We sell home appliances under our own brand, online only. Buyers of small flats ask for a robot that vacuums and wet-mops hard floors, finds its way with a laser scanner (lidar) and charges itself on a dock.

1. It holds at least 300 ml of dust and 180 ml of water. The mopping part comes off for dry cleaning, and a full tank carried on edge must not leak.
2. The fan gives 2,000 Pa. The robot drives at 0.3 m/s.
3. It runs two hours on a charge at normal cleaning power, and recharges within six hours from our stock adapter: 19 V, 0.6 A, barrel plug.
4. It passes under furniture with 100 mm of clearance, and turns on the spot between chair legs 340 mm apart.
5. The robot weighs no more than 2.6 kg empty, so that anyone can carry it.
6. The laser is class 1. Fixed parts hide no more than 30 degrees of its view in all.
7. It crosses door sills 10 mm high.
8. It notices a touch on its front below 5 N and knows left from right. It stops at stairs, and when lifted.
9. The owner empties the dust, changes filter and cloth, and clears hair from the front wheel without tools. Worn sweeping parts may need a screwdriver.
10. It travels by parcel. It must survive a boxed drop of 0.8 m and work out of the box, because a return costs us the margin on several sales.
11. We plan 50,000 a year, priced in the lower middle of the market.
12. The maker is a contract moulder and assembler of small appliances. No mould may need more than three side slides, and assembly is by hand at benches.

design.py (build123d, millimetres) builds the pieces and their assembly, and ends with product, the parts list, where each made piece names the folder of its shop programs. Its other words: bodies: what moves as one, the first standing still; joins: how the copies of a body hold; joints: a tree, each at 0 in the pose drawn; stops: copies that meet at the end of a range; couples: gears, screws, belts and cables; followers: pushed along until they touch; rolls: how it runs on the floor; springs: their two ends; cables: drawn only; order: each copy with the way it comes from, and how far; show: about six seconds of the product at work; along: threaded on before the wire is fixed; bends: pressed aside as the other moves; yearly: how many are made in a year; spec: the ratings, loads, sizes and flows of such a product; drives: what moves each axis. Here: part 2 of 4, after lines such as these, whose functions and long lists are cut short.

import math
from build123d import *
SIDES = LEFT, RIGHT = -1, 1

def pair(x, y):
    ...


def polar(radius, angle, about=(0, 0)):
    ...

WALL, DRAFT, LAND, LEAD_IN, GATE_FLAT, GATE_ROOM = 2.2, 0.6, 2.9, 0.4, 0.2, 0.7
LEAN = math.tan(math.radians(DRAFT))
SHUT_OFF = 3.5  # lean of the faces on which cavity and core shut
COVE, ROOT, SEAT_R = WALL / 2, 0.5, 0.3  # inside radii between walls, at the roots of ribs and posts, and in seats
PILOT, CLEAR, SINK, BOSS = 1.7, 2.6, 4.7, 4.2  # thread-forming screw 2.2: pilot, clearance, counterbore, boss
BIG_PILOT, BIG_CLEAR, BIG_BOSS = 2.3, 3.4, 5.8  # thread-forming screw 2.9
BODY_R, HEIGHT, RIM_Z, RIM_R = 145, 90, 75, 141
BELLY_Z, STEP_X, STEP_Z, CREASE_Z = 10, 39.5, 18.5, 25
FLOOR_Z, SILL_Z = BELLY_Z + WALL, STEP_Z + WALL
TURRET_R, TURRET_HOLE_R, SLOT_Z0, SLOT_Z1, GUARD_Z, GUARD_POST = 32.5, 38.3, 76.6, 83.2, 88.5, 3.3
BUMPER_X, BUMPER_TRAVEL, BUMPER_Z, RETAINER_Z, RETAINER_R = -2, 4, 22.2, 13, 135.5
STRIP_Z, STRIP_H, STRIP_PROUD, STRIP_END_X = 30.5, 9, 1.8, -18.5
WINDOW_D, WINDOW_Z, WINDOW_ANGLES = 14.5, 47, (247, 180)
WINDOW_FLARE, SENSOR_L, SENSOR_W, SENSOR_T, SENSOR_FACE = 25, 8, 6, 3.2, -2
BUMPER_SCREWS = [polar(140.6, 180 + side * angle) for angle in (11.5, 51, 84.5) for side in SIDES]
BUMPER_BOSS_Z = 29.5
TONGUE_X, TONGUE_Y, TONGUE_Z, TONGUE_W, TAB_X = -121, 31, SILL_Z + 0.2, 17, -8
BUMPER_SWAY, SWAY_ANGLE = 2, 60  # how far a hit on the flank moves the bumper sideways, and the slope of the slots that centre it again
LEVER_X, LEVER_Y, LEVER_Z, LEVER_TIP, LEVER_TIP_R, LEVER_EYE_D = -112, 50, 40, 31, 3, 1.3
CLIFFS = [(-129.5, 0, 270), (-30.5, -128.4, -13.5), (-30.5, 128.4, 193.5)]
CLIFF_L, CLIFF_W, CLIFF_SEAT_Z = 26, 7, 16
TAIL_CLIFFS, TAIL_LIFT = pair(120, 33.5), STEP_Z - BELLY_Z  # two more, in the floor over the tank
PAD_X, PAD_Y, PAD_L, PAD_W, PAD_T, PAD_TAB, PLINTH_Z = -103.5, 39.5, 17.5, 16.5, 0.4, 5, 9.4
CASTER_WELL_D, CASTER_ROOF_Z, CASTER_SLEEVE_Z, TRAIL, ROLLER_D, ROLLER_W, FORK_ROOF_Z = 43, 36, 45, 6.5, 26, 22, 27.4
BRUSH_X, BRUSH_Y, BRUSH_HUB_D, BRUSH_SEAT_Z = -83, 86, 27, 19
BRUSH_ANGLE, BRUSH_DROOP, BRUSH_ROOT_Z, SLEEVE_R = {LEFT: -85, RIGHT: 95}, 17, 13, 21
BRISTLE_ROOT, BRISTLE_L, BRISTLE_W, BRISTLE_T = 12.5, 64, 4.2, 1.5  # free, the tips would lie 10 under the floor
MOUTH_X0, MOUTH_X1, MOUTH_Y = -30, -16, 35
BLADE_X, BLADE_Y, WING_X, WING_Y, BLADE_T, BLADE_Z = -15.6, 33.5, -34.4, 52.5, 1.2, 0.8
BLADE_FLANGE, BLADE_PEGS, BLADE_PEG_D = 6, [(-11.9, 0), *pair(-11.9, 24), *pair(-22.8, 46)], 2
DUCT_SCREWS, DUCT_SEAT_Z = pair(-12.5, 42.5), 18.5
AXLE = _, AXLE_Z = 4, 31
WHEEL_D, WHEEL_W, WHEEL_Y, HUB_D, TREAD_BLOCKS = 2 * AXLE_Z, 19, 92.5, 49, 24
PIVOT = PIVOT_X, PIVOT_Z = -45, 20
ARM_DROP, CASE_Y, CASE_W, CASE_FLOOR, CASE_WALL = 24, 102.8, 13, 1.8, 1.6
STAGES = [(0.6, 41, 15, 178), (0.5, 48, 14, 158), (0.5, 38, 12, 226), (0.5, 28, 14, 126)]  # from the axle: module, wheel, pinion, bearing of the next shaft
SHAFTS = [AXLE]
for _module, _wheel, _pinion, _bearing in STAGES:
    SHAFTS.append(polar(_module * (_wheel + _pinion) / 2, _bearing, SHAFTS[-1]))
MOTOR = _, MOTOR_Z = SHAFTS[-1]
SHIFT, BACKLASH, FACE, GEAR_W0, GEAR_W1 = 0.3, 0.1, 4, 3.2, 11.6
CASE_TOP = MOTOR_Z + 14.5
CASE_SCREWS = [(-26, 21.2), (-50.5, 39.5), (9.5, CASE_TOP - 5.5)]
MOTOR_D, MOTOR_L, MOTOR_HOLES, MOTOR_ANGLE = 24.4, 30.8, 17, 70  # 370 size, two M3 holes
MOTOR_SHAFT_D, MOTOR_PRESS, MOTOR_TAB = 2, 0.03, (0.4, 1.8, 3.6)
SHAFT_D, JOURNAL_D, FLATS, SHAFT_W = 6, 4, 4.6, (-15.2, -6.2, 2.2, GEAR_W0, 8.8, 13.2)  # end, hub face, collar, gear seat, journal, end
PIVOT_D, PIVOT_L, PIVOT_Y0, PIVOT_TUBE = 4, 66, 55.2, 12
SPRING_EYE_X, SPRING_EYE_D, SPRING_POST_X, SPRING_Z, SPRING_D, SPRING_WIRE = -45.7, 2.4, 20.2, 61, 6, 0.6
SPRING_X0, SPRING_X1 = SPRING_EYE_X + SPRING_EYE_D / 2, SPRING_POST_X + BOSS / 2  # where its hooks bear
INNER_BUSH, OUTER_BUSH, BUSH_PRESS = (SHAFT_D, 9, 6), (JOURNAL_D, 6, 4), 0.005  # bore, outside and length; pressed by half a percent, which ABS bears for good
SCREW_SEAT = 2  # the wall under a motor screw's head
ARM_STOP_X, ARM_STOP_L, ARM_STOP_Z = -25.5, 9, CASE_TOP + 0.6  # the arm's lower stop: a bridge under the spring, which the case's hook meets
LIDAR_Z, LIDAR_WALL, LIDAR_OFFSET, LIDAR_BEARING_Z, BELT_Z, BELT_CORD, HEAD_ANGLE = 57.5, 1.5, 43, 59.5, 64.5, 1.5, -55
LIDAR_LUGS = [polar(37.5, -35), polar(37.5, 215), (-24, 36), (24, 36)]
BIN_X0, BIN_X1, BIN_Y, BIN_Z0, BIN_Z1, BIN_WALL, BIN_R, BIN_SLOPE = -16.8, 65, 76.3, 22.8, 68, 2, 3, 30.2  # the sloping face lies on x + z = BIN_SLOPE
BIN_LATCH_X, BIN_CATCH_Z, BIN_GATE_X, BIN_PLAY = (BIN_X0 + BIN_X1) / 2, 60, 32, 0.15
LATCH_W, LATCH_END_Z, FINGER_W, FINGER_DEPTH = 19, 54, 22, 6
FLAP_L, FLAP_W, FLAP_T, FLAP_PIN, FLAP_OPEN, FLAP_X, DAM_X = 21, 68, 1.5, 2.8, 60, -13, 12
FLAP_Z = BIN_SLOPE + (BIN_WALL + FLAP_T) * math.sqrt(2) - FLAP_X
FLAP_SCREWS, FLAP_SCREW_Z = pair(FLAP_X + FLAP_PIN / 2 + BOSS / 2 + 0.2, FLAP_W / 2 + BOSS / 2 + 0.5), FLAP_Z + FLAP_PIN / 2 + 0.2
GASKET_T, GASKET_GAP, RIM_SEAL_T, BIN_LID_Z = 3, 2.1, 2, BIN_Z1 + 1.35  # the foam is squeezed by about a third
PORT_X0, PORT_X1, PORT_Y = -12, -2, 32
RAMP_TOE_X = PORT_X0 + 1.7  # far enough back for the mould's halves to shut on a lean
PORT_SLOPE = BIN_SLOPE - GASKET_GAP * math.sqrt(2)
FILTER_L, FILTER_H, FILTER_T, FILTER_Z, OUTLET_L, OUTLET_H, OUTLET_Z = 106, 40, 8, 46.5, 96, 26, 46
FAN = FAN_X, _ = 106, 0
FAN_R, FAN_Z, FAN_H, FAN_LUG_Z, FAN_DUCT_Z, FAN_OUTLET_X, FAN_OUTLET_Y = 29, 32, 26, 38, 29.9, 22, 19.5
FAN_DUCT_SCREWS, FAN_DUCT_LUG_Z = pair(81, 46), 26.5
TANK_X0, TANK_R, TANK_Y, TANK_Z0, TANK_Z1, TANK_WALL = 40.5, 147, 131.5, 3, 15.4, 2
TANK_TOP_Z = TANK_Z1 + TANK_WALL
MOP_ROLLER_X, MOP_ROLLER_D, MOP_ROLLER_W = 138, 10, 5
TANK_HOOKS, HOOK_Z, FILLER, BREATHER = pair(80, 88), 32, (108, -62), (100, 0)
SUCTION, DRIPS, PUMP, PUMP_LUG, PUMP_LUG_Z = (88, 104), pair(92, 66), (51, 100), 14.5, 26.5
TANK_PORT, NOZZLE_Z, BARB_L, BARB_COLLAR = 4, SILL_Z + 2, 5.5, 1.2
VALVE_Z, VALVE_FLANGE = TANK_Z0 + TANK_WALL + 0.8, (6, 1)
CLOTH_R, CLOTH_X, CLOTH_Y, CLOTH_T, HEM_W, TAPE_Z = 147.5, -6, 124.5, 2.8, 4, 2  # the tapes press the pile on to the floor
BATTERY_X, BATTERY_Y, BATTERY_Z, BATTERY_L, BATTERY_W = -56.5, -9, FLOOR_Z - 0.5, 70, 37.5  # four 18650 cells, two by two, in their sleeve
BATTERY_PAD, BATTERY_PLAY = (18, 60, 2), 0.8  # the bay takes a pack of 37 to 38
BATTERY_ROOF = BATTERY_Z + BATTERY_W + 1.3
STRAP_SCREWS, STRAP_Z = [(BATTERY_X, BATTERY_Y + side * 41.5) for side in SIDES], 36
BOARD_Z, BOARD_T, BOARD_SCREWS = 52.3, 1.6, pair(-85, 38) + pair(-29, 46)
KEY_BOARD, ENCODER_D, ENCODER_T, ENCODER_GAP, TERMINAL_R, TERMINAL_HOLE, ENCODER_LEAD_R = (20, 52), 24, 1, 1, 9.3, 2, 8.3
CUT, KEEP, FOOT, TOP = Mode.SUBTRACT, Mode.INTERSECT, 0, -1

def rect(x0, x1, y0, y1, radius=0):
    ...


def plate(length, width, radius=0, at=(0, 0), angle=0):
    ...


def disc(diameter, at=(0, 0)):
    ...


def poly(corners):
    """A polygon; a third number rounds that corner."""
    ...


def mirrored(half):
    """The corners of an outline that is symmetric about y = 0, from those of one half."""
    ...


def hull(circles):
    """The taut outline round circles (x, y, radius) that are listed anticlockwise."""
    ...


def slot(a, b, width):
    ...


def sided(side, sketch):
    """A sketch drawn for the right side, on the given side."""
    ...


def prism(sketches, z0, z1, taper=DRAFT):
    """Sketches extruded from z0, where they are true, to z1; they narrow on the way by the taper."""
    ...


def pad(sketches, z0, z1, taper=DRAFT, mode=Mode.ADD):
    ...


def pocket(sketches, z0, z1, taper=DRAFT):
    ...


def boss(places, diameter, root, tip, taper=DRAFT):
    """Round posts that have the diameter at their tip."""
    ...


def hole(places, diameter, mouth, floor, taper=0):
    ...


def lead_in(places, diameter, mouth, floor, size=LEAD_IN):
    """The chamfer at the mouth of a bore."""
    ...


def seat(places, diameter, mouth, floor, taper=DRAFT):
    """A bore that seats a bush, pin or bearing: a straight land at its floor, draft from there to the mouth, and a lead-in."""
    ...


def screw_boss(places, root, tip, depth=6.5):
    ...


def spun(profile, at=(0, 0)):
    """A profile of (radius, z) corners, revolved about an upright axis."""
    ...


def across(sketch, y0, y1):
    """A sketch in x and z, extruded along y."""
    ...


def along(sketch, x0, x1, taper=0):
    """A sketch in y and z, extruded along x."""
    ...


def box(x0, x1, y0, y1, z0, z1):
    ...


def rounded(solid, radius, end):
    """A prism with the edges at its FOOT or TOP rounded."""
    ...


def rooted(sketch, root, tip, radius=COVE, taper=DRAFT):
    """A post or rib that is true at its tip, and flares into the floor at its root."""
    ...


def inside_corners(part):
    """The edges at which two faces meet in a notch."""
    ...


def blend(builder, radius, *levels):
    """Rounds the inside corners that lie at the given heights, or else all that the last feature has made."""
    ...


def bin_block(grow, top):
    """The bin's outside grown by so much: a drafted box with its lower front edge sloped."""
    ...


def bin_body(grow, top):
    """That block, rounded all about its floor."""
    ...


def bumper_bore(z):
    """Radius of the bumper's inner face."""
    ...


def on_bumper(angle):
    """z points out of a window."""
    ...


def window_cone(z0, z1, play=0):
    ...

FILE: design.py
def make_bumper():
    wall = [(bumper_bore(BUMPER_Z), BUMPER_Z), (BODY_R - 0.1, BUMPER_Z), (BODY_R, STRIP_Z), (BODY_R - 0.45, RIM_Z, 0.9), (RIM_R, RIM_Z, 0.6), (RIM_R - 1.4, RIM_Z - 2.6), (bumper_bore(RIM_Z - 3.6), RIM_Z - 3.6)]
    low, high, crest = STRIP_Z - STRIP_H / 2, STRIP_Z + STRIP_H / 2, BODY_R + STRIP_PROUD
    strip = [(BODY_R - 1, low - 0.3), (crest - 0.1, low + 0.5, 0.8), (crest, STRIP_Z), (crest - 0.1, high - 0.5, 0.8), (BODY_R - 1, high + 0.3)]
    with BuildPart() as bumper:
        add(spun(wall) & box(-150, BUMPER_X, -150, 150, 0, 80))
        add(spun(strip) & across(slot((-160, STRIP_Z), (STRIP_END_X - STRIP_H / 2, STRIP_Z), STRIP_H + 0.2), -150, 150))
        pad([slot(at, (at[0] * 1.008, at[1] * 1.008), BOSS + 0.2) for at in BUMPER_SCREWS], BUMPER_BOSS_Z, BUMPER_Z)
        hole(BUMPER_SCREWS, PILOT, BUMPER_Z, BUMPER_Z + 6)
        add([on_bumper(angle) * window_cone(-3.5, 1) for angle in WINDOW_ANGLES], mode=CUT)
    return bumper.part


def retainer_plan():
    return poly(mirrored([(-150, 150), (BUMPER_X, 150), (BUMPER_X, 142), (BUMPER_X - 5, 135), (BUMPER_X - 5, 100)]))


def retainer_bore():
    return slot(*pair(0, BUMPER_SWAY), 2 * RETAINER_R)


def tongue_slot(x, y):
    """The post rests in its apex; behind that the bumper is free to go back, sideways, or to yaw."""
    r, ramp, end = BOSS / 2 + 0.25, BUMPER_SWAY / math.tan(math.radians(SWAY_ANGLE)), x - BUMPER_TRAVEL - 0.3
    corners = [(0, 0), (-ramp, BUMPER_SWAY), (end - x, BUMPER_SWAY), (end - x, -BUMPER_SWAY), (-ramp, -BUMPER_SWAY)]
    return hull([(x - 0.2 + dx, y + dy, r) for dx, dy in corners])


def retainer_gate_room():
    """For the scar of the bumper's gate.."""
    return prism(plate(6, 3.4, 0, (1.2 - BODY_R, 0)), BUMPER_Z, BUMPER_Z - GATE_ROOM)


def make_bumper_retainer():
    section = [(RETAINER_R - 1, RETAINER_Z), (BODY_R - 0.6, RETAINER_Z, 1), (BODY_R - 0.1, BUMPER_Z), (BODY_R - WALL, BUMPER_Z), (BODY_R - WALL - 0.4, RETAINER_Z + 1.8, 0.9), (RETAINER_R - 1, RETAINER_Z + 1.8)]
    notches = [plate(CLIFF_L + 9, CLIFF_W + 9, 3, (x - BUMPER_TRAVEL / 2, y), angle) for x, y, angle in CLIFFS]
    notches += [slot(at, (at[0] - BUMPER_TRAVEL, at[1]), BRUSH_HUB_D + 6.4 + 2 * BUMPER_SWAY) for at in pair(BRUSH_X, BRUSH_Y)]
    tongue, tab = rect(-150, TONGUE_X + 4.5, TONGUE_Y - TONGUE_W / 2, TONGUE_Y + TONGUE_W / 2, 2), rect(TAB_X - 7.5, TAB_X + 0.5, 129.5, 150, 1)
    with BuildPart() as retainer:
        add(spun(section))
        pad(retainer_plan(), BUMPER_Z, RETAINER_Z, DRAFT, KEEP)
        pocket([retainer_bore(), *notches], RETAINER_Z, RETAINER_Z + 3, 0)
        boss(BUMPER_SCREWS, 6.8, RETAINER_Z + 1, BUMPER_Z)
        for lane, top, out in ((tongue, TONGUE_Z + WALL, 0), (tab, BUMPER_Z, BUMPER_SWAY - 0.2)):  # slotted tongues and end tabs that ride on the chassis
            crank = [(RETAINER_R - 0.2, RETAINER_Z + 1), (RETAINER_R - 0.3, TONGUE_Z), (110, TONGUE_Z), (110, top), (RETAINER_R + 2.5, top), (RETAINER_R + 2.7, RETAINER_Z + 1)]
            add([spun(crank, (0, side * out)) & prism(sided(side, lane), RETAINER_Z, 25) for side in SIDES])
        pocket([tongue_slot(*at) for at in pair(TONGUE_X, TONGUE_Y)], TONGUE_Z, TONGUE_Z + WALL, 0)
        hole(BUMPER_SCREWS, SINK, RETAINER_Z, BUMPER_Z - 1.5, DRAFT)
        hole(BUMPER_SCREWS, CLEAR, BUMPER_Z - 1.5, BUMPER_Z)
        add(retainer_gate_room(), mode=CUT)
    return retainer.part


def make_sensor_window():
    """Dyed black, and clear to infrared."""
    with BuildPart() as window:
        add(window_cone(SENSOR_FACE - 0.7, -0.3, 0.03))
        pocket(plate(SENSOR_L + 0.1, SENSOR_W + 0.1, 0.5), SENSOR_FACE - 0.7, SENSOR_FACE, 0)
    return window.part


def lever_tip():
    x, y = polar(bumper_bore(LEVER_Z + 4) - LEVER_TIP_R - 0.01, 180 - LEVER_TIP)
    return x - LEVER_X, y - LEVER_Y


def make_bumper_lever():
    """One end bears on the bumper, the other takes the spring and dips into the light switch. Symmetric about z = 0, so that it serves both sides.."""
    tail = BOARD_SCREWS[1][1] - LEVER_Y
    with BuildPart() as lever:
        for way in (-1, 1):
            pad(disc(8.5), 0, way * 2.5, 0)
            pad([slot((0, 0), lever_tip(), 3), disc(2 * LEVER_TIP_R, lever_tip()), slot((0, 0), (0, tail - 4), 3.4)], 0, way * 1.5, 0)
            pad(poly([(-1.7, tail - 3), (-1.7, -27, 0.5), (5, -27, 0.5), (5, tail - 8), (1.7, tail - 3)]), 0, way * 0.7, 0)  # the flag covers the beam to the end of the stroke
        hole([(0, 0)], BOSS + 0.35, -2.5, 2.5)
        for face in (-2.5, 2.5):
            lead_in([(0, 0)], BOSS + 0.35, face, 0)
        hole([(0, tail)], LEVER_EYE_D, -2.5, 2.5)
    return lever.part


def coil(diameter, wire, length):
    with BuildPart() as spring:
        Cylinder(diameter / 2, length, align=(Align.CENTER, Align.CENTER, Align.MIN))
        Hole(diameter / 2 - wire)
    return spring.part


LEVER_SPRING = LEVER_X + LEVER_EYE_D / 2, BOARD_SCREWS[0][0] + BOSS / 2 + 0.1  # where its hooks bear
LEVER_SPRING_D, LEVER_SPRING_WIRE = 5.6, 0.45  # its hook goes round the board's post


def make_lever_spring():
    return coil(LEVER_SPRING_D, LEVER_SPRING_WIRE, LEVER_SPRING[1] - LEVER_SPRING[0])


# ---------------------------------------------------------------- wheel modules; a case lies in x and y (the robot's x and z), and z is w

def teeth(module, count, shift):
    """An involute spur gear of 20 degrees, with a tooth on the x axis."""
    pitch, pressure = module * count / 2, math.radians(20)
    base, tip, root = pitch * math.cos(pressure), pitch + module * (1 + shift), pitch - module * (1.25 - shift)

    def half(radius):
        roll = math.acos(min(base / radius, 1))
        thick = module * (math.pi / 2 + 2 * shift * math.tan(pressure)) - BACKLASH / 2
        return math.degrees(thick / (2 * pitch) + math.tan(pressure) - pressure - math.tan(roll) + roll)

    start, step, edges = max(base, root), 360 / count, []
    for k in range(count):
        for way in (-1, 1):
            edges.append(Edge.make_three_point_arc(*(polar(r, k * step + way * half(r)) for r in (start, (start + tip) / 2, tip))))
            if start > root:
                edges.append(Edge.make_line(*(polar(r, k * step + way * half(r)) for r in (root, start))))
        edges.append(Edge.make_three_point_arc(*(polar(tip, k * step + way * half(tip)) for way in (-1, 0, 1))))
        edges.append(Edge.make_three_point_arc(*(polar(root, k * step + a) for a in (half(root), step / 2, step - half(root)))))
    return Face(Wire(edges))


def gear_phases():
    """The angle of each shaft, from the axle to the motor, at which its teeth mesh."""
    phases = [0]
    for _, wheel, pinion, bearing in STAGES:
        phases.append(bearing + 180 - (0.5 - (bearing - phases[-1]) * wheel / 360 % 1) * 360 / pinion)
    return phases


def double_d(diameter, flats):
    return disc(diameter) & plate(20, flats)


def double_d_lead_in(diameter, flats, mouth, floor):
    pocket(double_d(diameter + 2 * LEAD_IN, flats + 2 * LEAD_IN), mouth, mouth + math.copysign(LEAD_IN + 0.1, floor - mouth), 45)


def cluster_gear(stage, wheel_outside):
    """A wheel with the pinion of the next stage on it.."""
    (pinion_module, _, pinion, _), (module, wheel, _, _) = STAGES[stage - 1], STAGES[stage]
    face, far = (GEAR_W1, GEAR_W0) if wheel_outside else (GEAR_W0, GEAR_W1)
    way = math.copysign(1, far - face)
    with BuildPart() as gear:
        pad(teeth(module, wheel, -SHIFT), face, face + way * FACE, 0)
        pad(teeth(pinion_module, pinion, SHIFT), face + way * FACE, far, 0)
        pocket(disc(module * (wheel - 8.5)) - disc(5), face, face + way * FACE / 2, 2)
        hole([(0, 0)], 2.2, face, far)
        lead_in([(0, 0)], 2.2, GEAR_W0, GEAR_W1, 0.3)
    return gear.part


def make_first_gear():
    return cluster_gear(3, True)


def make_second_gear():
    return cluster_gear(2, False)


def make_third_gear():
    return cluster_gear(1, True)


def make_output_gear():
    module, wheel, _, _ = STAGES[0]
    with BuildPart() as gear:
        pad(teeth(module, wheel, -SHIFT), GEAR_W0, GEAR_W0 + FACE, 0)
        pad(disc(8.2), GEAR_W0 + FACE, SHAFT_W[4], 0)
        pocket(disc(module * (wheel - 8.5)) - disc(10), GEAR_W0, GEAR_W0 + FACE / 2, 2)
        pocket(double_d(SHAFT_D + 0.1, FLATS + 0.1), GEAR_W0, SHAFT_W[4], 0)
        double_d_lead_in(SHAFT_D + 0.1, FLATS + 0.1, GEAR_W0, SHAFT_W[4])
    return gear.part


PINION_CAP = 0.8


def make_motor_pinion():
    """Pressed on until the shaft's end meets the floor of its bore."""
    (module, _, pinion, _), mouth = STAGES[-1], GEAR_W1 - FACE - 0.2
    with BuildPart() as gear:
        pad(teeth(module, pinion, SHIFT), mouth, GEAR_W1, 0)
        pad(disc(4.4), GEAR_W1, GEAR_W1 + PINION_CAP, 5)
        hole([(0, 0)], MOTOR_SHAFT_D - MOTOR_PRESS, mouth, GEAR_W1)
        lead_in([(0, 0)], MOTOR_SHAFT_D, mouth, GEAR_W1, 0.3)
    return gear.part


def case_outline(inset=0):
    return hull([(x, z, r - inset) for x, z, r in ((*PIVOT, 4.5), (*AXLE, 15.5), (*CASE_SCREWS[2], 5.5), (*MOTOR, 14.5))])


def motor_screws():
    return [polar(MOTOR_HOLES / 2, MOTOR_ANGLE + turn, MOTOR) for turn in (0, 180)]


def hook_flank(z):
    """A point of the hook's rear flank, which leans so that it stands upright against the stop when the arm hangs."""
    lean = math.radians(ARM_DROP)
    return PIVOT_X + (ARM_STOP_X - PIVOT_X) / math.cos(lean) - (z - PIVOT_Z) * math.tan(lean), z


def gear_case(side):
    """The swinging arm: a tray for the gears, with the motor's seat, the pivot tube and the spring's hook, whose long foot bears the lower stop."""
    pins, x, (_, bush, bush_l) = SHAFTS[1:-1], SPRING_EYE_X, INNER_BUSH
    hook = poly([(x - 8.5, CASE_TOP - 9), (x + 19, CASE_TOP - 1), (*hook_flank(CASE_TOP + 3.5), 2), (*hook_flank(SPRING_Z + 3.5), 2), (x - 3, SPRING_Z + 3.5, 2)])
    with BuildPart() as case:
        pad(case_outline(), CASE_W, 0)
        pad(hook, CASE_W, CASE_W - 3, 0)
        add(rounded(prism(case_outline(CASE_WALL), CASE_W, CASE_FLOOR), CASE_WALL / 2, FOOT), mode=CUT)
        pad(disc(7.2, PIVOT), CASE_W - 1.5, 0, -DRAFT)
        pad(disc(7.2, PIVOT), 0, -PIVOT_TUBE)
        pad(disc(12.6, AXLE), 0, SHAFT_W[1] + 0.2)
        blend(case, ROOT, 0)
        pad(disc(12, AXLE), CASE_FLOOR, SHAFT_W[2] - 0.2, 0)
        pad([disc(4.6, at) for at in pins], CASE_FLOOR, GEAR_W0 - 0.2, 0)
        pad([disc(6.2, at) for at in motor_screws()], CASE_FLOOR, SCREW_SEAT, 0)
        screw_boss(CASE_SCREWS, CASE_FLOOR, CASE_W - 1.7, 7.5)
        hole(pins, 2.05, GEAR_W0, 1.3)
        lead_in(pins, 2.05, GEAR_W0 - 0.2, 0, 0.3)
        hole([PIVOT], PIVOT_D + 0.12, -PIVOT_TUBE, CASE_W, -DRAFT)
        lead_in([PIVOT], PIVOT_D + 0.6, CASE_W - 1.5, 0, 0.3)
        seat([AXLE], bush * (1 - BUSH_PRESS), SHAFT_W[2] - 0.2, SHAFT_W[2] - 0.2 - bush_l)  # the bush is shut in between this floor and the shaft's collar
        hole([AXLE], SHAFT_D + 0.6, SHAFT_W[1], 0)
        hole([MOTOR], 6.5, 0, CASE_FLOOR)
        lead_in([MOTOR], 6.5, 0, CASE_FLOOR)
        hole(motor_screws(), BIG_CLEAR, 0, SCREW_SEAT)
        hole([(x, SPRING_Z)], SPRING_EYE_D, CASE_W - 3, CASE_W)
        if side == RIGHT:
            mirror(about=Plane.XZ, mode=Mode.REPLACE)
    return case.part


def gear_cover(side):
    pins, outside = SHAFTS[1:-1], CASE_W + CASE_FLOOR
    with BuildPart() as cover:
        pad(case_outline(), CASE_W, outside, 0)
        pad(case_outline(CASE_WALL + 0.1) - case_outline(CASE_WALL + 1.1), CASE_W, CASE_W - 1.1, 0)  # the lap
        pad([disc(4.6, at) for at in pins], CASE_W, GEAR_W1 + 0.2, 0)
        pad([disc(7, at) for at in CASE_SCREWS], CASE_W, CASE_W - 1.7, 0)
        pad(disc(8.3, AXLE), CASE_W, SHAFT_W[4] + 0.2)
        pad(disc(7.5, PIVOT), outside, outside + 0.6, 0)
        hole(pins, 2.05, GEAR_W1, CASE_W + 0.5)
        lead_in(pins, 2.05, GEAR_W1 + 0.2, CASE_W)
        seat([AXLE], OUTER_BUSH[1] * (1 - BUSH_PRESS), SHAFT_W[4] + 0.2, CASE_W)  # the bush is shut in between this floor and the output gear
        hole([AXLE], JOURNAL_D + 0.6, CASE_W, CASE_W + 0.6)
        hole([PIVOT], PIVOT_D + 0.2, CASE_W - 2, outside + 1)
        lead_in([PIVOT], PIVOT_D + 0.2, outside + 0.6, CASE_W, 0.3)
        hole(CASE_SCREWS, SINK, outside, outside - 2)
        hole(CASE_SCREWS, CLEAR, CASE_W - 1.7, outside)
        if side == RIGHT:
            mirror(about=Plane.XZ, mode=Mode.REPLACE)
    return cover.part


def make_left_gear_case():
    return gear_case(LEFT)


def make_right_gear_case():
    return gear_case(RIGHT)


def make_left_gear_cover():
    return gear_cover(LEFT)


def make_right_gear_cover():
    return gear_cover(RIGHT)


COLLAR_D, SHAFT_PLAY, SHAFT_CHAMFER, SHAFT_DRILL, SHAFT_TAP = 7.5, 0.04, 0.4, 9, 6.5


def make_wheel_shaft():
    """Two flats for the wheel, a collar, two flats for the output gear, and a journal.."""
    end, hub, collar, gear, journal, tip = SHAFT_W
    r, j, c = (SHAFT_D - SHAFT_PLAY) / 2, (JOURNAL_D - SHAFT_PLAY) / 2, SHAFT_CHAMFER
    with BuildPart() as shaft:
        add(spun([(0, end), (r - c, end), (r, end + c), (r, collar), (COLLAR_D / 2, collar), (COLLAR_D / 2, gear), (r, gear), (r, journal), (j, journal), (j, tip - c), (j - c, tip), (0, tip)]))
        flats = [sided(side, rect(-5, 5, FLATS / 2, 5)) for side in SIDES]
        pocket(flats, end, hub, 0)
        pocket(flats, gear, journal, 0)
        hole([(0, 0)], 3, end, end + SHAFT_TAP)  # M3
        hole([(0, 0)], 2.5, end, end + SHAFT_DRILL)
    return shaft.part


WHEEL_W0 = WHEEL_Y - WHEEL_W / 2 - CASE_Y
WHEEL_MIDDLE, WHEEL_W1 = WHEEL_W0 + WHEEL_W / 2, WHEEL_W0 + WHEEL_W


def hub_drum():
    """The hub's outside, which the tyre is moulded over."""
    with BuildPart() as drum:
        for way in (-1, 1):
            pad(disc(HUB_D), WHEEL_MIDDLE, WHEEL_MIDDLE + way * WHEEL_W / 2)
            pad([plate(1.4, 4, 0, polar(HUB_D / 2, angle), angle) for angle in range(0, 360, 30)], WHEEL_MIDDLE, WHEEL_MIDDLE + way * 1.5, 3)  # studs key the tyre
    return drum.part


def make_wheel_hub():
    """Closed toward the robot's middle, and open over the gear case's bearing."""
    r, head, drum = HUB_D / 2, SHAFT_W[0] - 1.8, hub_drum()
    with BuildPart() as hub:
        add(drum)
        pocket(disc(HUB_D - 2 * WALL), WHEEL_W1, WHEEL_W0 + WALL)
        boss([(0, 0)], 10, WHEEL_W0 + WALL, SHAFT_W[1])
        blend(hub, COVE, WHEEL_W0 + WALL)
        pad([Rot(0, 0, angle) * rect(4, r - 1.2, -0.6, 0.6) for angle in range(30, 390, 60)], SHAFT_W[1] - 1.5, WHEEL_W0 + WALL - 0.5, -DRAFT)
        blend(hub, ROOT)
        pocket(double_d(SHAFT_D + 0.04, FLATS + 0.06), SHAFT_W[0], SHAFT_W[1], -DRAFT)
        double_d_lead_in(SHAFT_D + 0.2, FLATS + 0.2, SHAFT_W[1], SHAFT_W[0])
        hole([(0, 0)], 6.4, WHEEL_W0, head, 1)
        hole([(0, 0)], BIG_CLEAR, head, SHAFT_W[0])
    return hub.part


def make_tyre():
    """Two rows of blocks, half a pitch apart. It is moulded over the hub, in a grade that bonds to ABS."""
    carcass, step, drum = WHEEL_D - 3.2, 360 / TREAD_BLOCKS, hub_drum()
    with BuildPart() as tyre:
        for row, edge in enumerate((WHEEL_W0, WHEEL_W1)):
            grooves = [plate(8, 3.4, 0, polar(carcass / 2 + 4, (k + row / 2) * step), (k + row / 2) * step) for k in range(TREAD_BLOCKS)]
            pad(disc(WHEEL_D) - grooves, WHEEL_MIDDLE, edge, 1)
        add(drum, mode=CUT)
    return tyre.part


def make_suspension_spring():
    return coil(SPRING_D, SPRING_WIRE, SPRING_X1 - SPRING_X0)


def make_encoder_board():
    with BuildPart() as board:
        pad(disc(ENCODER_D), 0, ENCODER_T, 0)
        hole([(0, 0)], 4, 0, ENCODER_T)
        hole([(x, 0) for x in (-TERMINAL_R, TERMINAL_R)], TERMINAL_HOLE, 0, ENCODER_T)
    return board.part


# ---------------------------------------------------------------- caster, about its stem

FORK_CHEEK, FORK_FRONT, FORK_GUARD_Z = ROLLER_W / 2 + 0.4, TRAIL - ROLLER_D / 2 - 1, 10.2
CASTER_AXLE, AXLE_THROAT, FORK_FINGER, FORK_SLIT, FINGER_ROOT_Z = (3, 30), 2.56, 1.5, 1, 19  # the roller pulls out with about 10 N


def fork_room():
    return rounded(prism(rect(FORK_FRONT, 25, -FORK_CHEEK - 0.2, FORK_CHEEK + 0.2, COVE + 0.4), 7, FORK_ROOF_Z), COVE, TOP)


def fork_outside():
    half = FORK_CHEEK + 2.8
    return prism(rect(FORK_FRONT - 2.7, TRAIL + 5.4, -half, half, 3), 9, FORK_ROOF_Z + WALL, SHUT_OFF)


def fork_notches():
    """The guard gives way to the axle's ends and to the fingers."""
    r = CASTER_AXLE[0] / 2
    notch = rect(TRAIL - r - FORK_FINGER - FORK_SLIT, TRAIL + r + 0.4, FORK_CHEEK + 2.2, CASTER_AXLE[1] / 2 + 0.2)
    return [prism(sided(side, notch), 11, 7, -DRAFT) for side in SIDES]


def make_caster_fork():
    """The axle snaps up into a slot in each cheek, past a springy finger, and lies between two lugs on the guard."""
    r, axle_z, end, throat = CASTER_AXLE[0] / 2 + 0.02, ROLLER_D / 2, CASTER_AXLE[1] / 2 + 0.2, AXLE_THROAT / 2
    crest, back = axle_z - math.sqrt(r ** 2 - throat ** 2), TRAIL - r - FORK_FINGER
    entry = poly([(TRAIL - r - 0.4, 7), (TRAIL + r + 0.4, 7), (TRAIL + throat, crest), (TRAIL - throat, crest)]) + disc(2 * r, (TRAIL, axle_z))
    with BuildPart() as fork:
        add(spun([(0, 8), (16, 8, 6), (19.5, FORK_GUARD_Z), (19.5, 11), (15.5, FORK_GUARD_Z), (0, FORK_GUARD_Z)]))
        add(fork_notches(), mode=CUT)
        add(rounded(fork_outside(), 1.5, TOP))
        boss([(0, 0)], 7.8, FORK_ROOF_Z + WALL, CASTER_ROOF_Z)
        blend(fork, COVE, FORK_ROOF_Z + WALL)
        pad([sided(side, rect(TRAIL - 2, TRAIL + 2, end + 0.05, end + 1.3)) for side in SIDES], axle_z + r, FORK_GUARD_Z, -DRAFT)
        add([fork_room(), across(entry, -end + 0.1, end - 0.1)], mode=CUT)
        pocket(rect(TRAIL - r + 0.06, TRAIL - r + 0.06 + FORK_SLIT, -14.5, 14.5), FINGER_ROOT_Z, axle_z, -DRAFT)
        pocket(rect(back - FORK_SLIT, back, -14.5, 14.5), FINGER_ROOT_Z, 7, -DRAFT)
        hole([(0, 0)], 3.93, FORK_ROOF_Z, CASTER_ROOF_Z)
        lead_in([(0, 0)], 3.93, FORK_ROOF_Z, CASTER_ROOF_Z)
    return fork.part


def make_caster_roller():
    """A barrel, cored from both ends."""
    r, half = ROLLER_D / 2, ROLLER_W / 2
    with BuildPart() as roller:
        with BuildSketch(Plane.XZ):
            with BuildLine():
                ThreePointArc((r - 2.6, -half), (r, 0), (r - 2.6, half))
                Polyline((r - 2.6, half), (1.75, half), (1.6, 0), (1.75, -half), (r - 2.6, -half))
            make_face()
        revolve(axis=Axis.Z)
        for way in (-1, 1):
            add(spun([(3.3, way * half), (r - 4.1, way * half), (r - 4.25, way), (3.45, way)]), mode=CUT)
    return roller.part


STEM_D, STEM_HEAD, STEM_GROOVE_Z, STEM_TOP = 4, (7, 1.2), CASTER_SLEEVE_Z + 0.2, CASTER_SLEEVE_Z + 2.6
CLIP_GROOVE = 3.2, 0.65

def make_caster_stem():
    """Headed, with a groove for an E-clip DIN 6799 3.2.."""
    r, head, low = STEM_D / 2, STEM_HEAD[0] / 2, FORK_ROOF_Z - STEM_HEAD[1]
    with BuildPart() as stem:
        add(spun([(0, low), (head, low, 0.3), (head, FORK_ROOF_Z), (r, FORK_ROOF_Z), (r, STEM_TOP - 0.4), (r - 0.4, STEM_TOP), (0, STEM_TOP)]))
        pocket(disc(6) - disc(CLIP_GROOVE[0]), STEM_GROOVE_Z, STEM_GROOVE_Z + CLIP_GROOVE[1], 0)
    return stem.part


# ---------------------------------------------------------------- side brushes and mouth

def brush_arm(k):
    """x runs out along a drooping arm."""
    return Rot(0, 0, 120 * k) * Pos(0, 0, BRUSH_ROOT_Z) * Rot(0, BRUSH_DROOP, 0)


def bristles(floor=None):
    """A flat bundle: straight, as it is moulded in, or bent up until its end lies on a floor at that height."""
    droop, start, end = math.radians(BRUSH_DROOP), SLEEVE_R + 2, BRISTLE_ROOT + BRISTLE_L
    with BuildPart() as bundle:
        with BuildSketch(Plane.XZ):
            with BuildLine():
                root = Line((BRISTLE_ROOT, 0), (end if floor is None else start, 0))
                if floor is not None:
                    fall = BRUSH_ROOT_Z - start * math.sin(droop) - floor - BRISTLE_T / 2
                    bend = JernArc(root @ 1, root % 1, fall / (1 - math.cos(droop)), BRUSH_DROOP)
                    PolarLine(bend @ 1, end - start - bend.length, BRUSH_DROOP)
            trace(line_width=BRISTLE_T)
        extrude(amount=BRISTLE_W / 2, both=True)
    return bundle.part


def on_droop(radius):
    """Radius and height of the cone that the free bundles lie in."""
    return radius, BRUSH_ROOT_Z - radius * math.tan(math.radians(BRUSH_DROOP))


BRUSH_SOCKET_Z = 10.5


def make_side_brush_hub():
    r, top = BRUSH_HUB_D / 2, BRUSH_SEAT_Z - WALL - 0.8
    sleeve = poly([(-2.9, 0), (-2.75, -1.6), (2.75, -1.6), (2.9, 0), (2.75, 1.6), (-2.75, 1.6)])
    reach = spun([(0, 0), (SLEEVE_R - 0.3, 0), on_droop(SLEEVE_R), (SLEEVE_R - 0.3, 14), (0, 14)])
    with BuildPart() as hub:
        add(spun([(0, 5.5), (r - 4, 5.5, 5), (r - 0.1, 7.2), (r, on_droop(r - 0.5)[1]), (r - 0.15, top), (r - 1.6, top), (r - 1.75, 9.6), (r - 4.5, 7.3), (0, 7.3)]))
        boss([(0, 0)], 9, 7, top)
        add([brush_arm(k) * along(sleeve, BRISTLE_ROOT - 1.2, SLEEVE_R + 3) & reach for k in range(3)])
        add([brush_arm(k) * bristles() for k in range(3)], mode=CUT)
        pocket(plate(5.1, 5.1), top, BRUSH_SOCKET_Z, 0)
        pocket(plate(5.7, 5.7), top, top - 0.4, 45)
        hole([(0, 0)], SINK + 0.3, 5.5, BRUSH_SOCKET_Z - 1.8, 1)
        hole([(0, 0)], CLEAR, 8, BRUSH_SOCKET_Z)
    return hub.part


def blade_band(near, far, short=0):
    """The strip between two distances behind the blade's front face."""
    def edge(back):
        return [(BLADE_X + back, BLADE_Y + 0.414 * back), (WING_X + 0.707 * (back + short), WING_Y + 0.707 * (back - short))]

    return poly(mirrored(edge(near) + edge(far)[::-1]))


def make_floor_blade():
    """A rubber lip with a flange that hangs on the holder's pegs; its wings rise, so that the bristles pass under them."""
    with BuildPart() as blade:
        pad(blade_band(0, BLADE_T), BELLY_Z, BLADE_Z)
        pad(blade_band(0.5, BLADE_FLANGE, 6), BELLY_Z, BELLY_Z - 1, 0)
        hole(BLADE_PEGS, BLADE_PEG_D, BELLY_Z, BELLY_Z - 1)
        add([along(poly([(side * 34, 0), (side * 56, 5.6), (side * 56, 0)]), -40, 0) for side in SIDES], mode=CUT)
    return blade.part


def blade_rebate():
    """It squeezes the flange by a fifth."""
    return prism(blade_band(0, BLADE_FLANGE + 0.1, 5.8), BELLY_Z, BELLY_Z - 0.8, 0)


def make_blade_holder():
    outline = poly(mirrored([(-4.3, 38.5, 3), (-18.5, 53.5, 3), (WING_X + 1.2, 53.5), (BLADE_X + BLADE_T + 0.05, BLADE_Y + 0.55)]))
    with BuildPart() as holder:
        pad(outline, BELLY_Z, BELLY_Z - 1.8, 5)
        add(blade_rebate(), mode=CUT)
        boss(BLADE_PEGS, BLADE_PEG_D - 0.3, BELLY_Z - 0.8, BELLY_Z + 1.1, 4)  # they pass through the blade into the chassis
        screw_boss(DUCT_SCREWS, BELLY_Z, DUCT_SEAT_Z - 1.5, 7)
    return holder.part


PAD_BEND, PAD_FOLD, PAD_CORNER = 0.4, 2.5, 0.6


def charging_pad(folded):
    """A plate with two tabs that pass through the floor, where they are folded over."""
    low, x, r = PLINTH_Z - PAD_T, PAD_L / 2 + PAD_BEND, PAD_BEND
    straight = FLOOR_Z - r + math.pi / 2 * (r + PAD_T / 2) + PAD_FOLD
    if folded:
        tab = [(x + PAD_T, FLOOR_Z + PAD_T, r + PAD_T), (x - r - PAD_FOLD, FLOOR_Z + PAD_T), (x - r - PAD_FOLD, FLOOR_Z), (x, FLOOR_Z, r)]
    else:
        tab = [(x + PAD_T, straight), (x, straight)]
    half = [(0, low), (x + PAD_T, low, r + PAD_T), *tab, (x, PLINTH_Z, r), (0, PLINTH_Z)]
    with BuildPart() as contact:
        add([Rot(0, 0, turn) * across(poly(half), -PAD_TAB / 2, PAD_TAB / 2) for turn in (0, 180)])
        pad(plate(PAD_L, PAD_W, PAD_CORNER), low, PLINTH_Z, 0)
    return contact.part


def make_charging_pad():
    return charging_pad(True)


# ---------------------------------------------------------------- air path

def inlet_riser():
    """The part of the duct's passage that opens downward."""
    side_view = poly([(MOUTH_X0, FLOOR_Z - 1), (MOUTH_X0, FLOOR_Z + 0.6), (PORT_X0, PORT_SLOPE - PORT_X0), (PORT_X0 + 0.4, PORT_SLOPE - PORT_X0 - 0.4), (RAMP_TOE_X + 0.3, FLOOR_Z - 1)])
    return between_flanks(side_view)


def inlet_throat():
    """The part of the duct's passage that opens upward."""
    side_view = poly([(RAMP_TOE_X, FLOOR_Z + 1.2), (PORT_X1, PORT_SLOPE - PORT_X1), (PORT_X1 + 0.3, 50), (PORT_X0 - 0.6, 50)])
    return across(side_view, -50, 50) & prism(rect(-40, 20, -PORT_Y, PORT_Y), FLOOR_Z, 50, -DRAFT)


def between_flanks(side_view):
    return across(side_view, -50, 50) & prism(rect(-50, 30, -MOUTH_Y, MOUTH_Y), FLOOR_Z - 1, 50, 5)


def inlet_ramp_room():
    """The hollow under the passage's ramp."""
    rear = PORT_X1 + 4.8
    return between_flanks(poly([(RAMP_TOE_X + 1.7, FLOOR_Z - 1), (RAMP_TOE_X + 1.8, FLOOR_Z + 0.8), (PORT_X1 + 0.8, PORT_SLOPE - PORT_X1 - 2.8), (rear, PORT_SLOPE - PORT_X1 - 4), (rear + 1, FLOOR_Z - 1)]))


def inlet_lugs():
    return [slot((x, y), (x, y * 0.84), 7) for x, y in DUCT_SCREWS]


def make_inlet_duct():
    """Leads from the mouth up to the bin's sloping face."""
    top_x, low_x = PORT_X0 - 2.8, PORT_X1 + 2.8
    outside = poly([(MOUTH_X0 - 2.4, FLOOR_Z), (MOUTH_X0 - 2.3, FLOOR_Z + 1), (top_x, PORT_SLOPE - top_x), (low_x, PORT_SLOPE - low_x), (low_x + 0.3, FLOOR_Z)])
    with BuildPart() as duct:
        add(across(outside, -50, 50) & prism(rect(-50, 30, -MOUTH_Y - 2.4, MOUTH_Y + 2.4), FLOOR_Z, 50, 4))
        pad(inlet_lugs(), DUCT_SEAT_Z, DUCT_SEAT_Z + 1.5, 0)
        pad([sided(side, rect(x - 3.5, x + 3.5, MOUTH_Y + 1, MOUTH_Y + 2.7)) for side, (x, _) in zip(SIDES, DUCT_SCREWS)], DUCT_SEAT_Z, FLOOR_Z)
        add([inlet_riser(), inlet_ramp_room(), inlet_throat()], mode=CUT)
        hole(DUCT_SCREWS, CLEAR, DUCT_SEAT_Z, DUCT_SEAT_Z + 1.5)
    return duct.part


PORT_L = (PORT_X1 - PORT_X0) * math.sqrt(2)
GASKETS = {"inlet": (PORT_L, 2 * PORT_Y, 3.5), "outlet": (OUTLET_H, OUTLET_L, 4), "filter": (FILTER_H - 8, FILTER_L - 8, 4)}  # opening and width of the rim
FAN_SEAL = 32, 43
EXHAUST_FOAM = 26, 20, 8


def gasket(name):
    length, width, rim = GASKETS[name]
    with BuildPart() as foam:
        pad(plate(length + 2 * rim, width + 2 * rim, 3) - plate(length, width, 1), 0, GASKET_T, 0)
    return foam.part


def make_inlet_gasket():
    return gasket("inlet")


def make_outlet_gasket():
    return gasket("outlet")


def make_filter_gasket():
    return gasket("filter")


def make_fan_seal():
    with BuildPart() as foam:
        pad(disc(FAN_SEAL[1]) - disc(FAN_SEAL[0]), 0, GASKET_T, 0)
    return foam.part


def make_exhaust_filter():
    """Coarse reticulated foam, 15 pores an inch."""
    with BuildPart() as foam:
        pad(plate(*EXHAUST_FOAM[:2], 2), 0, EXHAUST_FOAM[2], 0)
    return foam.part


def bin_back(z):
    """x of the bin's rear face."""
    return BIN_X1 - (BIN_Z1 - z) * LEAN


FILTER_X = bin_back(FILTER_Z) - BIN_WALL - GASKET_GAP - FILTER_T  # it leans as the wall does
FILTER_LEAN, BIN_BARB = FILTER_H / 2 * LEAN, 0.9


def finger_channels(grow=0):
    """Up each end of the bin, so that a fingertip gets behind the lid's latch."""
    channels = [prism(plate(FINGER_W + 2 * grow, 2 * (FINGER_DEPTH + grow), 4 + grow, at), BIN_CATCH_Z - 1.5 + grow, BIN_Z0 - 1, -DRAFT) for at in pair(BIN_LATCH_X, BIN_Y)]
    return [rounded(channel, BIN_WALL / 2 + grow, TOP) for channel in channels]


def make_dust_bin():
    floor, sill, head = BIN_Z0 + BIN_WALL, OUTLET_Z - OUTLET_H / 2, OUTLET_Z + OUTLET_H / 2
    windows = [OUTLET_L * (k - 1.5) / 4 for k in range(4)]
    barb = [(BIN_Y - 0.5, BIN_CATCH_Z), (BIN_Y + BIN_BARB - 0.08, BIN_CATCH_Z), (BIN_Y + BIN_BARB, BIN_Z1 - 1.2), (BIN_Y - 0.5, BIN_Z1)]
    ledge, toe = FILTER_Z - FILTER_H / 2 - 0.1, FILTER_X - FILTER_LEAN - 0.03
    mid_wall = bin_body(-BIN_WALL / 2, BIN_Z1)
    with BuildPart() as tub:
        add(bin_body(0, BIN_Z1))  # its round rear edge eases past the outlet's gasket
        add(bin_block(-BIN_WALL, BIN_Z1) - finger_channels(BIN_WALL), mode=CUT)
        fillet(inside_corners(tub.part).filter_by(lambda edge: edge.center().X > DAM_X - 3 and edge.center().Z > floor + 1), 1.5)
        fillet(inside_corners(tub.part), BIN_WALL / 2)
        add(prism(rect(DAM_X, DAM_X + 1.5, -BIN_Y, BIN_Y), 41, floor - 0.5, -DRAFT) & mid_wall)  # a dam keeps the dust off the flap
        blend(tub, ROOT)
        add(finger_channels(), mode=CUT)
        for side in SIDES:  # the filter's guides
            y = FILTER_L / 2 + 0.4
            guide = poly([(BIN_X1, y), (FILTER_X - 1, y, 1.1), (FILTER_X - 1, y - 3, 0.6), (FILTER_X - 2.6, y - 3, 0.6), (FILTER_X - 2.6, y + 1.6, 2.5), (BIN_X1, y + 1.6)])
            add(prism(sided(side, guide), FILTER_Z + 8, floor - 0.5, -DRAFT) & mid_wall)
            blend(tub, ROOT)
            add(along(poly([(side * y, z) for y, z in barb]), BIN_LATCH_X - 5, BIN_LATCH_X + 5))
        pocket(rect(PORT_X0 + 1.5, PORT_X1 + 2.5, -PORT_Y, PORT_Y, 1), 45, 26)
        add([prism(disc(BOSS, at), FLAP_SCREW_Z, BIN_Z0, -DRAFT) & mid_wall for at in FLAP_SCREWS])  # their screws' heads keep the flap's pins down
        hole(FLAP_SCREWS, PILOT + 0.05, FLAP_SCREW_Z, FLAP_SCREW_Z - 7, DRAFT)
        rest = poly([(toe - 3, floor - 0.5), (toe - 2.8, ledge + 3), (toe - 1, ledge + 3), (toe, ledge + 1.2), (toe, ledge), (BIN_X1, ledge), (BIN_X1, floor - 0.5)])
        add([across(rest, y - 0.75, y + 0.75) & mid_wall for y in (-35, 0, 35)])  # their toes wedge the filter's foot on to its gasket
        window = poly([(BIN_X1 - 2.5, sill), (BIN_X1 + 1, sill - 0.1), (BIN_X1 + 1, head + 2), (BIN_X1 - 1.1, head - 1), (BIN_X1 - 2.5, head - 1.05)])  # a ramp at its head rides over the gasket
        add([across(window, -50, 50) & along(plate(OUTLET_L / 4 - 2, 2 * OUTLET_H, 0, (y, OUTLET_Z)), BIN_X1 + 1, BIN_X1 - 2.5, DRAFT) for y in windows], mode=CUT)
    return tub.part


def make_inlet_flap():
    """About its pins. The air lifts it until its fin meets the bin's front wall, and it falls shut when the fan stops."""
    lean, room = math.radians(FLAP_OPEN - 45), FLAP_X - (BIN_X0 + BIN_WALL + (BIN_Z1 - FLAP_Z - 4) * LEAN)
    with BuildPart() as flap:
        pad(rect(0, FLAP_L, -FLAP_W / 2, FLAP_W / 2, 1), 0, -FLAP_T, 1)
        add(across(disc(FLAP_PIN), -FLAP_W / 2 - 5, FLAP_W / 2 + 5))
        pad(plate(1.2, 12), (room - 0.6 * math.cos(lean)) / math.sin(lean), 0, -1)
    return flap.part


def bin_latch_windows():
    """They widen upward on all four sides."""
    return [prism(sided(side, rect(BIN_LATCH_X - 5.3, BIN_LATCH_X + 5.3, BIN_Y + 0.15, BIN_Y + 2)), BIN_CATCH_Z - 0.03, BIN_LID_Z + 3, -SHUT_OFF) for side in SIDES]


def bin_rim(inset):
    return rect(BIN_X0 + inset, BIN_X1 - inset, inset - BIN_Y, BIN_Y - inset, BIN_R + 2 - inset)


def make_bin_lid():
    """With two finger wells to lift the bin by, a latch at each end, and two ribs; gussets on the rear one wedge the filter's head on to its gasket."""
    top, inside, head = BIN_LID_Z + BIN_WALL, BIN_WALL + 0.2, FILTER_X + FILTER_LEAN - 0.03
    wells = pair(BIN_LATCH_X, 13)
    wedge = poly([(head - 3.5, BIN_LID_Z), (head + 0.03, BIN_LID_Z), (head - 0.02, BIN_LID_Z - 4.5), (head - 2.7, BIN_LID_Z - 11), (head - 3.5, BIN_LID_Z - 11)])
    with BuildPart() as lid:
        pad(bin_rim(0), BIN_LID_Z, top, 0)
        pad(bin_rim(inside) - bin_rim(inside + 1.2), BIN_LID_Z, BIN_Z1 - 1.1, 0)
        pad(rect(BIN_X0 + 6, BIN_X0 + 7.3, 6 - BIN_Y, BIN_Y - 6), BIN_LID_Z, BIN_LID_Z - 8)
        blend(lid, ROOT)
        pad(rect(head - 4.2, head - 2.7, 6 - BIN_Y, BIN_Y - 6), BIN_LID_Z, BIN_LID_Z - 11)
        blend(lid, ROOT)
        add([across(wedge, -90, 90) & prism(rect(0, BIN_X1, y - 0.75, y + 0.75), BIN_LID_Z, BIN_LID_Z - 11) for y in range(-48, 49, 24)])
        pad([rect(head - 0.5, head + FILTER_T - 1, y - 0.6, y + 0.6) for y in (-24, 24)], BIN_LID_Z, FILTER_Z + FILTER_H / 2 + 0.3, 0)  # keep the filter down
        add([rounded(prism(plate(29, 19, 6, at), BIN_LID_Z, BIN_LID_Z - 9, 3), 2.4, FOOT) for at in wells])
        blend(lid, 0.8)
        add([rounded(prism(plate(25.8, 15.8, 4.4, at), top, BIN_LID_Z - 7.4, 3), 0.8, FOOT) for at in wells], mode=CUT)
        for side in SIDES:
            pad(sided(side, rect(BIN_LATCH_X - LATCH_W / 2, BIN_LATCH_X + LATCH_W / 2, BIN_Y - 1, BIN_Y + 1.65)), BIN_LID_Z, top, 0)
            pad(sided(side, rect(BIN_LATCH_X - LATCH_W / 2, BIN_LATCH_X + LATCH_W / 2, BIN_Y + 0.1, BIN_Y + 1.65)), BIN_LID_Z, LATCH_END_Z)  # its end hangs over the finger channel
        add(bin_latch_windows(), mode=CUT)
    return lid.part


FAN_DUCT_X, FAN_DUCT_WALL = bin_back(OUTLET_Z) + GASKET_GAP - BIN_PLAY, 1.6


def fan_duct_lugs():
    return [slot((x, y), (x - 6, y), 7) & rect(FAN_X - FAN_R - 1.5, 150, -60, 60) for x, y in FAN_DUCT_SCREWS]


def fan_duct_box(inset):
    top, half = OUTLET_Z + OUTLET_H / 2 + 5, OUTLET_L / 2 + 6.5
    outline = rect(FAN_DUCT_X - (OUTLET_Z - SILL_Z) * LEAN + inset, FAN_X - FAN_R - 0.5 - inset, inset - half, half - inset, 1.4 if inset else 2.2)
    return rounded(prism(outline, SILL_Z, top - inset), FAN_DUCT_WALL / 2, TOP)


def fan_duct_neck(inset):
    outline = slot((FAN_DUCT_X, 0), FAN, 53 - 2 * inset) & rect(FAN_DUCT_X + 3, 150, -50, 50)
    return rounded(prism(outline, SILL_Z, FAN_DUCT_Z - inset), 1.5 * FAN_DUCT_WALL - inset, TOP)


def make_fan_duct():
    """An upright box behind the filter and a flat neck to the fan's eye; the chassis floor closes it below."""
    with BuildPart() as duct:
        add([fan_duct_box(0), fan_duct_neck(0)])
        blend(duct, FAN_DUCT_WALL / 2)
        pad(fan_duct_lugs(), FAN_DUCT_LUG_Z, FAN_DUCT_LUG_Z + 1.5, 0)
        blend(duct, FAN_DUCT_WALL / 2, FAN_DUCT_LUG_Z, FAN_DUCT_LUG_Z + 1.5)
        add([fan_duct_box(FAN_DUCT_WALL), fan_duct_neck(FAN_DUCT_WALL)], mode=CUT)
        hole(FAN_DUCT_SCREWS, CLEAR, FAN_DUCT_LUG_Z, FAN_DUCT_LUG_Z + 1.5)
        hole([FAN], FAN_SEAL[0], FAN_DUCT_Z, FAN_DUCT_Z - FAN_DUCT_WALL)
        add(along(plate(OUTLET_L, OUTLET_H, 1, (0, OUTLET_Z)), FAN_DUCT_X - 2, FAN_DUCT_X + 2.5), mode=CUT)
    return duct.part


def make_battery_strap():
    top, half = BATTERY_ROOF, BATTERY_L / 2
    with BuildPart() as strap:
        pad(plate(24, 2 * half + 4.3), STRAP_Z, top + 1.4, 1)
        pad(plate(22, 2 * half + 10), STRAP_Z, top + 1.4, SHUT_OFF, KEEP)
        pad(plate(9, 2 * half + 21, 4), STRAP_Z, STRAP_Z + 1.5, 0)
        pocket(plate(30, 2 * half + BATTERY_PLAY + 0.4), STRAP_Z, top, 1)
        hole([(0, y - BATTERY_Y) for _, y in STRAP_SCREWS], CLEAR, STRAP_Z, STRAP_Z + 1.5)
    return strap.part


def make_battery_pad():
    with BuildPart() as foam:
        pad(plate(*BATTERY_PAD[:2], 2), 0, BATTERY_PAD[2], 0)
    return foam.part


# ---------------------------------------------------------------- water tank and mop

def tank_outline(inset=0):
    return disc(2 * (TANK_R - inset)) & rect(TANK_X0 + inset, 160, inset - TANK_Y, TANK_Y - inset, 4 - min(inset, 3))


def roller_well(grow=0):
    return plate(MOP_ROLLER_D + 1.6 + 2 * grow, MOP_ROLLER_W + 0.8 + 2 * grow, 0.5 + grow, (MOP_ROLLER_X, 0))


def tail_shafts(grow=0):
    """Through them the tail's cliff sensors see the floor."""
    return [plate(CLIFF_L + 1 + 2 * grow, CLIFF_W + 1 + 2 * grow, 1 + grow, at) for at in TAIL_CLIFFS]


def make_water_tank():
    floor, axle, room = TANK_Z0 + TANK_WALL, MOP_ROLLER_D / 2, tank_outline(TANK_WALL).face()
    with BuildPart() as tank:
        pad(tank_outline(), TANK_Z1, TANK_Z0, 1)
        pad([sided(side, poly([(47, TANK_Y - 1), (49, TANK_Y + 3, 1), (65, TANK_Y + 3, 2), (70, TANK_Y - 5.5), (62, TANK_Y - 5)])) for side in SIDES], TANK_Z1, TANK_Z1 - 2.5, 0)  # finger grips
        add(rounded(prism(room.fillet_2d(3, room.vertices().group_by(Axis.X)[2]), TANK_Z1, floor, 1), TANK_WALL / 2, FOOT), mode=CUT)
        boss(DRIPS, 6.4, floor, TANK_Z1)  # chimneys that lead the water to the cloth
        blend(tank, TANK_WALL / 2)
        add(rooted(plate(MOP_ROLLER_D + 4.6, 15, 1.5, (MOP_ROLLER_X, 0)), floor, TANK_Z1, TANK_WALL / 2))  # the roller's dry well
        add([rooted(shaft, floor, TANK_Z1, TANK_WALL / 2) for shaft in tail_shafts(TANK_WALL)])
        pad(plate(6, 14, 1, (MOP_ROLLER_X, 0)), TANK_Z0, TANK_Z0 - 0.5, 0)
        pocket(plate(MOP_ROLLER_D + 1.6, 12, 0.5, (MOP_ROLLER_X, 0)), TANK_Z1, axle + 1)
        pocket(roller_well(), axle + 1, 2, 1)
        add(across(slot((MOP_ROLLER_X, axle), (MOP_ROLLER_X, 10), 2.05), -5.2, 5.2), mode=CUT)
        pocket(plate(1.3, 10.4, 0, (MOP_ROLLER_X, 0)), 2, axle, 2)  # the pin's ends show from below
        hole(DRIPS, 3, TANK_Z1, TANK_Z0, -DRAFT)
        pocket(tail_shafts(), TANK_Z1, TANK_Z0)
        pad([plate(26, 1.2, 0, at) for at in [(80, 0), *pair(70, 40), *pair(62, 84)]], TANK_Z1, floor, -DRAFT)  # baffles
        blend(tank, ROOT)
    return tank.part


HOOK_T, HOOK_BARB = 1.4, 0.8  # the barbs hold on 45 degree ramps, and let go at about 30 N


def make_tank_top():
    """Welded on."""
    with BuildPart() as top:
        pad(tank_outline(), TANK_Z1, TANK_TOP_Z, 0)
        pad((tank_outline(TANK_WALL + 0.15) - tank_outline(TANK_WALL + 1.35)) - plate(30, 19, 0, (MOP_ROLLER_X, 0)), TANK_Z1, TANK_Z1 - 1.5, 0)
        pad([plate(4, 1.6, 0, at) for at in pair(MOP_ROLLER_X, 4.3)], MOP_ROLLER_D / 2 + 1.02, TANK_Z1, -DRAFT)  # they bear on the roller's pin
        pad([disc(4, at) for at in [(130, 0), *pair(50, 110), (50, 0)]], TANK_TOP_Z, STEP_Z, 5)
        boss([SUCTION], VALVE_FLANGE[0] + 2, TANK_Z1, VALVE_Z)
        hole([SUCTION], TANK_PORT, TANK_Z1, VALVE_Z, -DRAFT)
        hole([SUCTION], VALVE_FLANGE[0] - 0.3, VALVE_Z, VALVE_Z + VALVE_FLANGE[1])
        lead_in([SUCTION], VALVE_FLANGE[0] - 0.3, VALVE_Z, TANK_Z1, 0.3)
        hole([SUCTION, *DRIPS], TANK_PORT, TANK_TOP_Z, TANK_Z1)
        hole([BREATHER], 2, TANK_TOP_Z, TANK_Z1)  # lets air in, through a membrane, as the pump draws
        hole([FILLER], 14, TANK_TOP_Z, TANK_Z1)
        pocket(tail_shafts(), TANK_TOP_Z, TANK_Z1, 0)
        for x, y in TANK_HOOKS:
            side, face = math.copysign(1, y), abs(y) + 2.4
            hook = [(face - HOOK_T - 0.5, TANK_TOP_Z), (face + 0.15, TANK_TOP_Z), (face, HOOK_Z - 0.1), (face + HOOK_BARB, HOOK_Z + HOOK_BARB - 0.1), (face + HOOK_BARB, HOOK_Z + 1.2), (face - 0.5, HOOK_Z + 3.5), (face - HOOK_T, HOOK_Z + 3.5)]
            add(along(poly([(side * a, z) for a, z in hook]), x - 5, x + 5) & prism(plate(8.4, 20, 0, (x, y)), TANK_TOP_Z, 40))
    return top.part


def make_filler_plug():
    with BuildPart() as plug:
        pad(hull([(0, 0, 9.5), (14, 0, 3)]), TANK_TOP_Z, TANK_TOP_Z + 0.9, 0)
        add(spun([(5.2, TANK_TOP_Z), (7.4, TANK_TOP_Z), (7.4, TANK_Z1 - 0.1), (7.7, TANK_Z1 - 0.6), (6.6, TANK_Z1 - 2.4), (5.4, TANK_Z1 - 2.4)]))
    return plug.part


def make_water_nozzle():
    """A silicone grommet with a bead over the floor: its nose seals in the tank's port, and its bore takes a hose coupling.."""
    nose, flange = TANK_PORT / 2 + 0.3, STEP_Z - 0.9
    with BuildPart() as nozzle:
        add(spun([(1.1, TANK_Z1 + 0.2), (nose - 0.6, TANK_Z1 + 0.2), (nose, TANK_Z1 + 0.8), (nose, flange), (4.5, flange), (4.5, STEP_Z), (3.25, STEP_Z), (3.25, SILL_Z), (3.6, SILL_Z + 0.05),
                  (3.6, SILL_Z + 0.5), (2.6, NOZZLE_Z), (1.1, NOZZLE_Z)]))
    return nozzle.part


def cloth_outline(inset=0):
    """The outside of the hem."""
    x, y = TAIL_CLIFFS[1]
    notch = poly(mirrored([(x - 17, y + 6, 5), (160, y + 10.5)]))  # for the roller and the tail's cliff sensors
    outline = (disc(2 * CLOTH_R, (CLOTH_X, 0)) & rect(TANK_X0, 160, -CLOTH_Y, CLOTH_Y, HEM_W + 1)) - notch
    return Face(outline.wire().offset_2d(-inset)) if inset else outline.face()


def make_mop_cloth():
    with BuildPart() as cloth:
        pad(cloth_outline(HEM_W - 0.5), 0, CLOTH_T, 0)
    return cloth.part


def make_mop_roller():
    r, half = MOP_ROLLER_D / 2, MOP_ROLLER_W / 2
    with BuildPart() as roller:
        add(spun([(1.1, -half), (r - 0.1, -half, 0.8), (r, 0), (r - 0.1, half, 0.8), (1.1, half)]))
    return roller.part


# ---------------------------------------------------------------- lidar, about its axis

def lidar_outline(inset=0):
    return hull([(0, 0, TURRET_R - inset), (0, LIDAR_OFFSET, 13 - inset)])


def lidar_lugs():
    return [slot((x, y), (x * 0.85, y * 0.92), 7) for x, y in LIDAR_LUGS]
